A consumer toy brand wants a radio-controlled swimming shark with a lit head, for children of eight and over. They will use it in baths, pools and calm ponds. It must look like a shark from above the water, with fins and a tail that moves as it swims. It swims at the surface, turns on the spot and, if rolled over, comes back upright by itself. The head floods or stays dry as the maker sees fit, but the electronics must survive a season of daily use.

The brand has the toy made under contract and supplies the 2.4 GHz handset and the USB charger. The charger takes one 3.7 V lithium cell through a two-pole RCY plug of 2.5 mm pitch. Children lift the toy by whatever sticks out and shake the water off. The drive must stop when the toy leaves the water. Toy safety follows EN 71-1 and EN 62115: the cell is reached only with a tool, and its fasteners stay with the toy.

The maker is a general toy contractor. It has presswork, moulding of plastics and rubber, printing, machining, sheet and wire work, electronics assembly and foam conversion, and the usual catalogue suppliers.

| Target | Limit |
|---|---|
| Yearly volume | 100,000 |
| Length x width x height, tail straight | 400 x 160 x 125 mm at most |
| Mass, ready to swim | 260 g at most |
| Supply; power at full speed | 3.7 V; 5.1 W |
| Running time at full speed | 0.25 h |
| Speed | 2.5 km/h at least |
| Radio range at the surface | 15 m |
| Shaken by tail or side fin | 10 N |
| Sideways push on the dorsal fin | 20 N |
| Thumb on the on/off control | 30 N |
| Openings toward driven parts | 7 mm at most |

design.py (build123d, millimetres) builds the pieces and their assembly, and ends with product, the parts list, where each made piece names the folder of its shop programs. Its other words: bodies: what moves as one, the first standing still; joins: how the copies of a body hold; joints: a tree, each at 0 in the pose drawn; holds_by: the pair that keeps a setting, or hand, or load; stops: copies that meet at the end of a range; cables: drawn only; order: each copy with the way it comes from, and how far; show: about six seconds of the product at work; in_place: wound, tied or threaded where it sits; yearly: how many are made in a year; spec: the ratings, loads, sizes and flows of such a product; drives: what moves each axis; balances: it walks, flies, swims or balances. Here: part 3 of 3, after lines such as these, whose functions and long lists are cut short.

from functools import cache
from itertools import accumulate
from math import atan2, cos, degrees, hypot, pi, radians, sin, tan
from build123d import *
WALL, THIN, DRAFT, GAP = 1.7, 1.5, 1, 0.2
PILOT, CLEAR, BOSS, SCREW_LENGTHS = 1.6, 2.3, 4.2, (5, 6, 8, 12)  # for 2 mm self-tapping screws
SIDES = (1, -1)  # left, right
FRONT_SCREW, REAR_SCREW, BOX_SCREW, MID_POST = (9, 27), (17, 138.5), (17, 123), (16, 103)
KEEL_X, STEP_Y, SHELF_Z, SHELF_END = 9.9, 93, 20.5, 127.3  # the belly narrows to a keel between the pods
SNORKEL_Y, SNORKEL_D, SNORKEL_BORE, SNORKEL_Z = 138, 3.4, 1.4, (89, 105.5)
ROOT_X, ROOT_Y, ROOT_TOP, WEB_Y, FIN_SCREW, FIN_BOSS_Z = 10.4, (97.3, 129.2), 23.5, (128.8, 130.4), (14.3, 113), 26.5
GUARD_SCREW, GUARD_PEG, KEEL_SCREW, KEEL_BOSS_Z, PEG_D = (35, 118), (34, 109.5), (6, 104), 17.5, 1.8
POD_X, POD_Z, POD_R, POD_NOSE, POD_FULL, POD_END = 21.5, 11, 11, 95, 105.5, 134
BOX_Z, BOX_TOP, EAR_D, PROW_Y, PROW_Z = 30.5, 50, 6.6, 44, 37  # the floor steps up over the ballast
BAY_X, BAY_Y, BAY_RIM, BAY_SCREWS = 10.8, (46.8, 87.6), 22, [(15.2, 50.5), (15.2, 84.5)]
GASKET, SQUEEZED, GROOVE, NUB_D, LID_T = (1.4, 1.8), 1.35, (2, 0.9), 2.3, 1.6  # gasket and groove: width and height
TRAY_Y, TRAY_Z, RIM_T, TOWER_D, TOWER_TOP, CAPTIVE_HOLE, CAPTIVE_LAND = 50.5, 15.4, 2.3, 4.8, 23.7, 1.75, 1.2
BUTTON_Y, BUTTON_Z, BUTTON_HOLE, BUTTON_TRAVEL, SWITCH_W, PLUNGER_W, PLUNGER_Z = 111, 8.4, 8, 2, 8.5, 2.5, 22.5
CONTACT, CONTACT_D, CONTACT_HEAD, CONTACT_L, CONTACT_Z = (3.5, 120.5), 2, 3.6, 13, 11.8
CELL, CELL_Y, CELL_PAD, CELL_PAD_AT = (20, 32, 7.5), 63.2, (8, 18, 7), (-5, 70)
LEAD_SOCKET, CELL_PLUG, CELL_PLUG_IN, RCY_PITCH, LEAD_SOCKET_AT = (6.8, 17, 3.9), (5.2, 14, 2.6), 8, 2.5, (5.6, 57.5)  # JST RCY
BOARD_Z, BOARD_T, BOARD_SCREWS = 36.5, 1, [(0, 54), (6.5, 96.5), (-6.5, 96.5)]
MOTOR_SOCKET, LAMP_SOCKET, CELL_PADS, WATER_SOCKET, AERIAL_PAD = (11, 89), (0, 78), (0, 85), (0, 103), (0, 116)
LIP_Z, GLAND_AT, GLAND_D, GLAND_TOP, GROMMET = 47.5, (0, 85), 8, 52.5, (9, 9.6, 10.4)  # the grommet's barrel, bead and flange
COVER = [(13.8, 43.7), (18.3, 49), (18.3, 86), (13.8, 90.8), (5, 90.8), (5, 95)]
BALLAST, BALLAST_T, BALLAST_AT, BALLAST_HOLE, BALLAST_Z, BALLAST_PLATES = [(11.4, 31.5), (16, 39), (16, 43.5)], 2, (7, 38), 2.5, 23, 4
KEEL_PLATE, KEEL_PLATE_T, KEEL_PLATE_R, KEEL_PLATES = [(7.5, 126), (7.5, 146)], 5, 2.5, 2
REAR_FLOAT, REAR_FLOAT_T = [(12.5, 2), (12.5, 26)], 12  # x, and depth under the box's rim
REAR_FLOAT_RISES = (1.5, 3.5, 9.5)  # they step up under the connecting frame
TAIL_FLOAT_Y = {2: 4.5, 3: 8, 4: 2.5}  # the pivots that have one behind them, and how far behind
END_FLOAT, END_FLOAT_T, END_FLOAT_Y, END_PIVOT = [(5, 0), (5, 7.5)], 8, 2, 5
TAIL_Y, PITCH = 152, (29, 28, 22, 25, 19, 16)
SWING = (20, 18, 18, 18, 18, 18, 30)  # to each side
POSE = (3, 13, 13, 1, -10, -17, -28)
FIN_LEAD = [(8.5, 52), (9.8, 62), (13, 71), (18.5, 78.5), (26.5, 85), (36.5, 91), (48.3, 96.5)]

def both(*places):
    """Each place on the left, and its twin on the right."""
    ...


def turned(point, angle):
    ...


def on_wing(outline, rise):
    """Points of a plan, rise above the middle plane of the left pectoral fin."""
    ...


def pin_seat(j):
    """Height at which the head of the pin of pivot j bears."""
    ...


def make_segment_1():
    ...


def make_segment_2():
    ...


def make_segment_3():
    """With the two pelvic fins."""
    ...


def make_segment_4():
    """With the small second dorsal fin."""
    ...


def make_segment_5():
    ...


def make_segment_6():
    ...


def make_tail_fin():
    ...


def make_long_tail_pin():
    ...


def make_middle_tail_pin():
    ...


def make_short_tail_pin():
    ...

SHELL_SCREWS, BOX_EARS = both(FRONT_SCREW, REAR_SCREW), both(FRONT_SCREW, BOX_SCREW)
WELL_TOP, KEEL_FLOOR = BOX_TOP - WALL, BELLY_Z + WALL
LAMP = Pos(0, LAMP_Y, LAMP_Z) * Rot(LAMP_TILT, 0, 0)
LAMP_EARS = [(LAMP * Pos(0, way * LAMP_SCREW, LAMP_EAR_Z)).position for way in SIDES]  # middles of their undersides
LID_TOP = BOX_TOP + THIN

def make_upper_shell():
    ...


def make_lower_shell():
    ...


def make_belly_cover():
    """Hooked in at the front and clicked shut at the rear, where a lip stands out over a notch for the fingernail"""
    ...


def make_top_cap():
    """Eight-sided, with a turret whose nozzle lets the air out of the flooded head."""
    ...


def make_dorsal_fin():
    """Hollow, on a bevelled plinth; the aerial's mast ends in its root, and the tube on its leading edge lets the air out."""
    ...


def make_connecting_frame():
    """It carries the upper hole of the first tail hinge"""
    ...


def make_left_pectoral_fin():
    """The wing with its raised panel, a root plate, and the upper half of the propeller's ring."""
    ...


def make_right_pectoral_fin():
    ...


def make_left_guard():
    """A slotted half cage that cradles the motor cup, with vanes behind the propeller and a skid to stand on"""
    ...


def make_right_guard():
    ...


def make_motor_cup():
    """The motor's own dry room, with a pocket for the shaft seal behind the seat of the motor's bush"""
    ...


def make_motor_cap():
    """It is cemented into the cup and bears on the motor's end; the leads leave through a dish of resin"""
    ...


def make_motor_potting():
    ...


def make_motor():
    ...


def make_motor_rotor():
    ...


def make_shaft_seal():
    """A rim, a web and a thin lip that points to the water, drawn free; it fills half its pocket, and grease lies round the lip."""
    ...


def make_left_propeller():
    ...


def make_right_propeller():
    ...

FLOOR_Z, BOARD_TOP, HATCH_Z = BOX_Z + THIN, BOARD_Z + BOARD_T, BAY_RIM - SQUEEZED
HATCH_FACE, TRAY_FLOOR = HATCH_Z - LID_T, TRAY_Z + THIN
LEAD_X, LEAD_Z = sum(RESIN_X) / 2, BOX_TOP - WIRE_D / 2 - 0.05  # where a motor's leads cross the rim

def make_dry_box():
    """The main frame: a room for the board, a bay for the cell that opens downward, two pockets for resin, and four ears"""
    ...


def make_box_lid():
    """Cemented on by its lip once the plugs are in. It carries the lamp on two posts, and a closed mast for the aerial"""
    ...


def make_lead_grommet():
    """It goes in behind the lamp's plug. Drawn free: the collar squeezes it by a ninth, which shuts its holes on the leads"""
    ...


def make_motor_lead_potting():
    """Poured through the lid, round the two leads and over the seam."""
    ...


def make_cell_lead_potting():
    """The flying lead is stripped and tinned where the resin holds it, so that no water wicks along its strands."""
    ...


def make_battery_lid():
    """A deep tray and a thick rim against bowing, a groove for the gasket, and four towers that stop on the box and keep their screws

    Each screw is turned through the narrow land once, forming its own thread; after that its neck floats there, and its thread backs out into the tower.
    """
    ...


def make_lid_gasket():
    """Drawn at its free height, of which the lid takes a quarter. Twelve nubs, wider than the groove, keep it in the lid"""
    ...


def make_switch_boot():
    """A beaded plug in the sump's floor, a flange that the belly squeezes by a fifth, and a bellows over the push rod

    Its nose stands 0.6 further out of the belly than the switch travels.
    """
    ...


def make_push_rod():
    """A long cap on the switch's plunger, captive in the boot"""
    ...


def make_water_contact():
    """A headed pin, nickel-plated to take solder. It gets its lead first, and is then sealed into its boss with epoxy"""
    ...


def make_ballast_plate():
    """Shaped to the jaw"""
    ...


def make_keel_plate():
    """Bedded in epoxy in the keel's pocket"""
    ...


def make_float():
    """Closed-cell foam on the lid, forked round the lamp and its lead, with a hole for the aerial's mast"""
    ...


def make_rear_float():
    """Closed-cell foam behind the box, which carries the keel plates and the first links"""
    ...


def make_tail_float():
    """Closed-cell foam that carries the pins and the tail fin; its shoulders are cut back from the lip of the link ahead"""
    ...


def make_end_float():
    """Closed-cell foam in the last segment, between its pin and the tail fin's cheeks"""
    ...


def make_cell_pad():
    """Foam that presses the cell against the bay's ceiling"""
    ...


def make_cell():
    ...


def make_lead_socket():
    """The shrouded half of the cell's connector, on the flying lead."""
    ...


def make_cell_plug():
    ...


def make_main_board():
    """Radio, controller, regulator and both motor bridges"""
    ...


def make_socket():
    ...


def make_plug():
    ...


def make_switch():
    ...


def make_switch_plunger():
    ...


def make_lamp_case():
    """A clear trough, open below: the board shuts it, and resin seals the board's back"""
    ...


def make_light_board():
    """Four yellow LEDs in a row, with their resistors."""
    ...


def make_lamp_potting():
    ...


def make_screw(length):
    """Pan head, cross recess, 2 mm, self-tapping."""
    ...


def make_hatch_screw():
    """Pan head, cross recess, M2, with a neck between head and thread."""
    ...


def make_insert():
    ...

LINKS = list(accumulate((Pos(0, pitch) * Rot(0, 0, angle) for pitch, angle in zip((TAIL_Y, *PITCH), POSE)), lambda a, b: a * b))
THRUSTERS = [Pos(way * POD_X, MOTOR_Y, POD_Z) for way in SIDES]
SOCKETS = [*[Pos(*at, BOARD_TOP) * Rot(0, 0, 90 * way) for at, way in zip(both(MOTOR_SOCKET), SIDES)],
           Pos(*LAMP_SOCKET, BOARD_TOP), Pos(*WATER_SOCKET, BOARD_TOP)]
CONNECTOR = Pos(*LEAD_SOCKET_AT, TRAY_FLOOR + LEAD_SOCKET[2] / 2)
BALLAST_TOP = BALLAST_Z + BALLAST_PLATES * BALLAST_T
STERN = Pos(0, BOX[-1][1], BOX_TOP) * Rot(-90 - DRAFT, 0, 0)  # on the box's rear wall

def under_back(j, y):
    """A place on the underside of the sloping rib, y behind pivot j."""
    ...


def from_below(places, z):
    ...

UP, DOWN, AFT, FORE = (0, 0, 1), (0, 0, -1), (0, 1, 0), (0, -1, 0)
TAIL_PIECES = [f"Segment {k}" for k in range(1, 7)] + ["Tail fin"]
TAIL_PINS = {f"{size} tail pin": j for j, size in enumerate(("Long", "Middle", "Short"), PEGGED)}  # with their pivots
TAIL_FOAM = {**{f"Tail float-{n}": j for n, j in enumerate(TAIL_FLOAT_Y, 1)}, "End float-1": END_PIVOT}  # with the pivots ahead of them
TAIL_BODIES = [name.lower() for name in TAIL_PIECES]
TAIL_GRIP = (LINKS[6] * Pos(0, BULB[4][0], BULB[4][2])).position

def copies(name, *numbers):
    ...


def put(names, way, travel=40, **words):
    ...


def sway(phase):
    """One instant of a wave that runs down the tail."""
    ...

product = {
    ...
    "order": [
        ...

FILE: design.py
        put("@dry box", UP, 60), put("Connecting frame-1", UP), put(copies("Screw 2x8", 5, 6), UP),
        # the plugs are mated in the open box, the lamp's while the other hand holds the lid; the motors' leads are pressed into their slots
        put(copies("Plug", 1, 2, 3), UP), put("@lid", UP), {"put": copies("Motor lead potting", 1, 2), "in_place": "poured"}, put("Float-1", UP),
        put("@back", UP, 60), put(copies("Screw 2x8", 1, 2, 3, 4), DOWN, 60),
        *[step for j, (name, heading) in enumerate(zip(TAIL_PIECES, accumulate(POSE)))
          for step in (put(f"@{TAIL_BODIES[j]}" if j in TAIL_FOAM.values() else f"{name}-1", (*turned((0, 1), heading), 0)),
                       *[put(f"{pin}-1", UP) for pin, pivot in TAIL_PINS.items() if pivot == j])],
        {"group": "connector", "steps": [{"put": ["Lead socket-1"]}, put("Cell plug-1", AFT)]},
        put("Cell-1", DOWN), put("@connector", DOWN), put("@hatch", DOWN), put(copies("Hatch screw", 1, 2, 3, 4), DOWN),
        put("Belly cover-1", (0, 0.8, -0.6), turn={"at": [0, COVER[0][1], 13.5], "axis": [-1, 0, 0], "angle": 20}),
    ],
    "show": [
        {"move": {"power button": BUTTON_TRAVEL}, "seconds": 0.2}, {"move": {"power button": 0}, "seconds": 0.2}, {"light": True, "seconds": 0.3},
        *[{"move": {"left propeller": 720 * k, "right propeller": -720 * k, **sway(90 * k)}, "seconds": 0.5, "steady": True} for k in range(1, 9)],
        {"move": {"left propeller": 7200, "right propeller": -4320, **{f"tail {j + 1}": 0.9 * SWING[j] - POSE[j] for j in range(7)}}, "seconds": 1},
        {"move": {"left propeller": 7920, "right propeller": -5040, **{f"tail {j + 1}": 0 for j in range(7)}}, "seconds": 1},
    ],
    "spec": {"size": [None, 140, 110], "grams": 205, "volts": 3.7, "watts": 5.1, "run_hours": 0.25,
             # shaken by the tail or by a fin at five times its weight, a push on the dorsal fin, and a firm thumb on the button
             # (across the tail this bends the last hinge as the shark's weight does when it is held level by the fin)
             "loads": [{"on": "Tail fin-1", "newtons": 10, "way": list((TAIL_GRIP - Vector(0, TAIL_Y, TAIL_GRIP.Z)).normalized()), "at": list(TAIL_GRIP)},
                       {"on": "Tail fin-1", "newtons": 10, "way": list(DOWN), "at": list((LINKS[6] * Pos(0, *FIN_LEAD[5])).position)},
                       {"on": "Left pectoral fin-1", "newtons": 10, "way": list(UP), "at": list(on_wing([(60, 126)], 0)[0])},
                       {"on": "Right pectoral fin-1", "newtons": 10, "way": list(DOWN), "at": [-60, *on_wing([(60, 126)], 0)[0][1:]]},
                       {"on": "Dorsal fin-1", "newtons": 20, "way": [1, 0, 0], "at": [0, SNORKEL_Y, 96]}, {"joint": "power button", "newtons": 30}]},
}

if __name__ == "__main__":
    screw = {length: make_screw(length) for length in SCREW_LENGTHS}
    motor, rotor, cup, cap, seal, cap_potting = make_motor(), make_motor_rotor(), make_motor_cup(), make_motor_cap(), make_shaft_seal(), make_motor_potting()
    socket, plug, contact, plate, rear_float = make_socket(), make_plug(), make_water_contact(), make_ballast_plate(), make_rear_float()
    insert, hatch_screw, lead_potting = make_insert(), make_hatch_screw(), make_motor_lead_potting()
    keel_plate, tail_float = make_keel_plate(), make_tail_float()
    assembly = Compound(children=[
        make_upper_shell(),  # Upper shell-1
        make_lower_shell(),  # Lower shell-1
        make_belly_cover(),  # Belly cover-1
        make_top_cap(),  # Top cap-1
        make_dorsal_fin(),  # Dorsal fin-1
        Pos() * make_left_pectoral_fin(),  # Left pectoral fin-1
        make_right_pectoral_fin(),  # Right pectoral fin-1
        Pos() * make_left_guard(),  # Left guard-1
        make_right_guard(),  # Right guard-1
        make_connecting_frame(),  # Connecting frame-1
        LINKS[0] * make_segment_1(),  # Segment 1-1
        LINKS[1] * make_segment_2(),  # Segment 2-1
        LINKS[2] * make_segment_3(),  # Segment 3-1
        LINKS[3] * make_segment_4(),  # Segment 4-1
        LINKS[4] * make_segment_5(),  # Segment 5-1
        LINKS[5] * make_segment_6(),  # Segment 6-1
        LINKS[6] * make_tail_fin(),  # Tail fin-1
        LINKS[4] * Pos(0, 0, pin_seat(4)) * make_long_tail_pin(),  # Long tail pin-1
        LINKS[5] * Pos(0, 0, pin_seat(5)) * make_middle_tail_pin(),  # Middle tail pin-1
        LINKS[6] * Pos(0, 0, pin_seat(6)) * make_short_tail_pin(),  # Short tail pin-1
        *[place * motor for place in THRUSTERS],  # Motor
        *[place * rotor for place in THRUSTERS],  # Motor rotor
        *[place * cup for place in THRUSTERS],  # Motor cup
        *[place * cap for place in THRUSTERS],  # Motor cap
        *[place * seal for place in THRUSTERS],  # Shaft seal
        *[place * cap_potting for place in THRUSTERS],  # Motor potting
        THRUSTERS[0] * make_left_propeller(),  # Left propeller-1
        THRUSTERS[1] * make_right_propeller(),  # Right propeller-1
        make_dry_box(),  # Dry box-1
        make_box_lid(),  # Box lid-1
        Pos(0, 0, BOARD_Z) * make_main_board(),  # Main board-1
        *[place * socket for place in SOCKETS],  # Socket
        *[place * plug for place in SOCKETS],  # Plug
        Pos(0, BUTTON_Y) * make_switch(),  # Switch-1
        Pos(0, BUTTON_Y) * make_switch_plunger(),  # Switch plunger-1
        Pos(0, BUTTON_Y) * make_push_rod(),  # Push rod-1
        Pos(0, BUTTON_Y) * make_switch_boot(),  # Switch boot-1
        *[Pos(*at, CONTACT_Z) * contact for at in both(CONTACT)],  # Water contact
        Pos(GLAND_AT) * make_lead_grommet(),  # Lead grommet-1
        *[Pos(way * LEAD_X, 0) * lead_potting for way in SIDES],  # Motor lead potting
        Pos(CELL_PADS) * make_cell_lead_potting(),  # Cell lead potting-1
        Pos(0, 0, LID_TOP) * make_float(),  # Float-1
        *[STERN * Pos(0, -rise, k * REAR_FLOAT_T) * rear_float for k, rise in enumerate(REAR_FLOAT_RISES)],  # Rear float
        *[under_back(j, y) * Rot(-90, 0, 0) * tail_float for j, y in TAIL_FLOAT_Y.items()],  # Tail float
        under_back(END_PIVOT, END_FLOAT_Y) * Pos(0, 0, -END_FLOAT_T) * make_end_float(),  # End float-1
        Pos(0, CELL_Y, BOX_Z) * make_cell(),  # Cell-1
        CONNECTOR * make_lead_socket(),  # Lead socket-1
        CONNECTOR * Pos(0, LEAD_SOCKET[1] - CELL_PLUG_IN) * make_cell_plug(),  # Cell plug-1
        Pos(*CELL_PAD_AT, TRAY_FLOOR) * make_cell_pad(),  # Cell pad-1
        make_battery_lid(),  # Battery lid-1
        make_lid_gasket(),  # Lid gasket-1
        *[Pos(0, 0, BALLAST_Z + k * BALLAST_T) * plate for k in range(BALLAST_PLATES)],  # Ballast plate
        *[Pos(0, 0, KEEL_FLOOR + k * KEEL_PLATE_T) * keel_plate for k in range(KEEL_PLATES)],  # Keel plate
        LAMP * make_lamp_case(),  # Lamp case-1
        LAMP * make_light_board(),  # Light board-1
        LAMP * make_lamp_potting(),  # Lamp potting-1
        *[Pos(*at, BOARD_TOP) * screw[5] for at in BOARD_SCREWS],  # Screw 2x5
        *[place * screw[6] for place in from_below(both(FIN_SCREW), SHELF_Z - WALL) + from_below(both(GUARD_SCREW, KEEL_SCREW), POD_Z - LID_T)],  # Screw 2x6
        *[Pos(ear) * Pos(0, 0, THIN) * screw[6] for ear in LAMP_EARS],  # Screw 2x6
        *[place * screw[8] for place in from_below(SHELL_SCREWS, WELL_TOP - WALL)],  # Screw 2x8
        *[Pos(*at, BOX_TOP + LID_T) * screw[8] for at in both(BOX_SCREW)],  # Screw 2x8
        *[place * insert for place in from_below(both(*BAY_SCREWS), TOWER_TOP)],  # Insert
        *[place * hatch_screw for place in from_below(both(*BAY_SCREWS), HATCH_FACE)],  # Hatch screw
        *[Pos(*at, BALLAST_TOP) * screw[12] for at in both(BALLAST_AT)],  # Screw 2x12
    ])
